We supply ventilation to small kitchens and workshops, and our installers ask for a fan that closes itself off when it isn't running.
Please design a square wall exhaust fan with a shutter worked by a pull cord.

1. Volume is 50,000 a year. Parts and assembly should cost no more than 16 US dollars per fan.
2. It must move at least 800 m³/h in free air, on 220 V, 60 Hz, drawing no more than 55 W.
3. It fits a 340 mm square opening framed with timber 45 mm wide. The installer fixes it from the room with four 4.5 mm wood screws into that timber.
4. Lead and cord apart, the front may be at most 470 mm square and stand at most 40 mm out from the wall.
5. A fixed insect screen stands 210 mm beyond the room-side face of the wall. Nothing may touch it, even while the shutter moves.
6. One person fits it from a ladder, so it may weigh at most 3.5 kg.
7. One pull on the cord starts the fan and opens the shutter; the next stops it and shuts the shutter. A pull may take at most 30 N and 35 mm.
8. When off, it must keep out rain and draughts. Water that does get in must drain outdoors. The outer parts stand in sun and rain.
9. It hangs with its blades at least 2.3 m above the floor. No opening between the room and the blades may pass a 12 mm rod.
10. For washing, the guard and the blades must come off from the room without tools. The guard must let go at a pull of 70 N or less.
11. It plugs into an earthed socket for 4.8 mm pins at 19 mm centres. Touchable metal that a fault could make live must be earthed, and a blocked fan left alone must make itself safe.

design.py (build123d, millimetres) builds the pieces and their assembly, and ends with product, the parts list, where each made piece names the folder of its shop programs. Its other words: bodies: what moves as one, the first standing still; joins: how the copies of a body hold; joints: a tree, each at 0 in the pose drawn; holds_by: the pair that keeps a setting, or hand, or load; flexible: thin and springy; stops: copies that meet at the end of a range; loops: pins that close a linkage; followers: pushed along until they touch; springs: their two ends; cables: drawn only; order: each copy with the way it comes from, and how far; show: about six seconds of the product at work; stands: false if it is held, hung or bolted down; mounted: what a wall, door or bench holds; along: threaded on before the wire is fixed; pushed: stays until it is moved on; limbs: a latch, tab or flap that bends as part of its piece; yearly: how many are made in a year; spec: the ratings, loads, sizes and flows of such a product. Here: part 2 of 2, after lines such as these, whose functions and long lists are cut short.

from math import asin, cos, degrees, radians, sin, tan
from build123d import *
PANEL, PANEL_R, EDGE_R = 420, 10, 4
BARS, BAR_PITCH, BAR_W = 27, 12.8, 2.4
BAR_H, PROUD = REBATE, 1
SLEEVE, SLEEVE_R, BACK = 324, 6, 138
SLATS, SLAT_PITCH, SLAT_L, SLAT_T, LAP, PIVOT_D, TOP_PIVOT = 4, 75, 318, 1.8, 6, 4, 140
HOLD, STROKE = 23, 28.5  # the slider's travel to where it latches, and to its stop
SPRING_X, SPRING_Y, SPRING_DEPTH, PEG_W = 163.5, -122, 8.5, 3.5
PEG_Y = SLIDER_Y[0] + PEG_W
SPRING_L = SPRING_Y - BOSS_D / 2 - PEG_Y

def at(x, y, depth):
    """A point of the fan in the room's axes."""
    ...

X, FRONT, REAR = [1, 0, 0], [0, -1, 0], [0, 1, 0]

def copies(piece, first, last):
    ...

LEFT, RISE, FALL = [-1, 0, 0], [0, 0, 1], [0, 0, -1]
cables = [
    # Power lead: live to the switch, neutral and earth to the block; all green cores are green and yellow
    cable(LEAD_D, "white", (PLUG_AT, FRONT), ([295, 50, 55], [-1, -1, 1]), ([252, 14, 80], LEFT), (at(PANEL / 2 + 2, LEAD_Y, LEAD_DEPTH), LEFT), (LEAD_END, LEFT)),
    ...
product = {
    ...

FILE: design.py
    "springs": [{"copy": "Closing spring-1", "from": ["slider", at(SPRING_X, PEG_Y, SPRING_DEPTH)], "to": ["frame", at(SPRING_X, PEG_Y + SPRING_L, SPRING_DEPTH)]}],
    "stops": [{"joint": "pull", "at": 0, "between": ["Slat-1", "Slat-2"]}, {"joint": "pull", "at": STROKE, "between": ["Switch slider-1", "Panel-1"]}],
    "cables": cables,

    "order": [
        {"put": ["Panel-1"]},
        {"group": "motor", "steps": [{"put": ["Motor-1", "Motor shaft-1"]}, {"put": ["Drive pin-1"], "from": X, "travel": 20},
                                     *[{"put": [copy], "from": REAR, "travel": 15} for copy in ("Tooth washer-1", "Earth tag-1", "Earth screw-1")]]},
        {"put": ["@motor"], "from": FRONT, "travel": 120},
        {"put": copies("Motor screw", 1, 3), "from": FRONT, "travel": 110},
        {"put": ["Latch wire-1"], "from": REAR, "travel": 120},
        {"put": ["Switch slider-1"], "path": [[0, 0, 1], [0, 130, 0]]},
        {"put": ["Closing spring-1"], "from": REAR, "travel": 120},
        {"put": ["Micro switch-1", "Switch lever-1"], "from": REAR, "travel": 120},
        {"put": ["Plug-1"], "from": REAR, "travel": 120},  # on its lead, which is laid in the notch
        {"put": ["Capacitor-1", "Terminal block-1", "Lead clamp-1"], "from": REAR, "travel": 120},
        {"put": copies("Washer", 1, 2), "from": REAR, "travel": 120},
        {"put": copies("Screw", 3, 7) + copies("Block screw", 1, 4), "from": REAR, "travel": 120},
        {"put": ["Wiring cover-1"], "from": REAR, "travel": 120},
        {"put": copies("Screw", 1, 2), "from": REAR, "travel": 120},
        {"put": ["Sleeve-1"], "from": REAR, "travel": 120},
        {"put": copies("Sleeve screw", 1, 4), "from": REAR, "travel": 130},
        {"group": "shutter", "steps": [{"put": ["Link bar-1"]}, *[{"put": [f"Slat-{n}"], "from": LEFT, "travel": 340} for n in range(SLATS, 0, -1)]]},
        {"put": ["@shutter"], "from": REAR, "travel": 40},
        {"put": ["Shutter frame-1"], "from": REAR, "travel": 40},
        {"put": copies("Sleeve screw", 5, 8), "from": REAR, "travel": 40},
        {"put": ["Impeller-1"], "from": FRONT, "travel": 160},
        {"group": "cap", "steps": [{"put": ["Cap nut-1"]}, {"put": ["Cap insert-1"], "from": REAR, "travel": 15}]},
        {"put": ["@cap"], "from": FRONT, "travel": 190},
        {"put": ["Grille-1"], "from": FRONT, "travel": 240},
        {"put": ["Cord knob-1"], "from": X, "travel": 40},  # slid onto the pull cord and held by a knot
    ],
    "show": [
        {"move": {"pull": STROKE}, "seconds": 0.8},
        {"move": {"pull": HOLD}, "seconds": 0.3},
        {"move": {"spin": 1800}, "seconds": 3.8, "steady": True},
        {"move": {"pull": STROKE}, "seconds": 0.3},
        {"move": {"pull": 0}, "seconds": 0.8},
    ],
    "spec": {
        "volts": 220, "watts": 45, "size": [None, None, PANEL], "grams": 3000,
        "flows": [{"of": "air", "in": at(BAR_PITCH / 2, 100, BAR_H / 2), "out": at(0, -SLAT_PITCH / 2, BACK - 1), "open": {"pull": HOLD}}],
        "work": [{"drive": "pull", "by": "hand", "out": "slat 1", "travel": 70}],
        "loads": [{"joint": "pull", "newtons": 30}, {"joint": "spin", "newton_metres": 0.15}],
    },
    "stands": False,
    "mounted": ["Panel-1"],
}
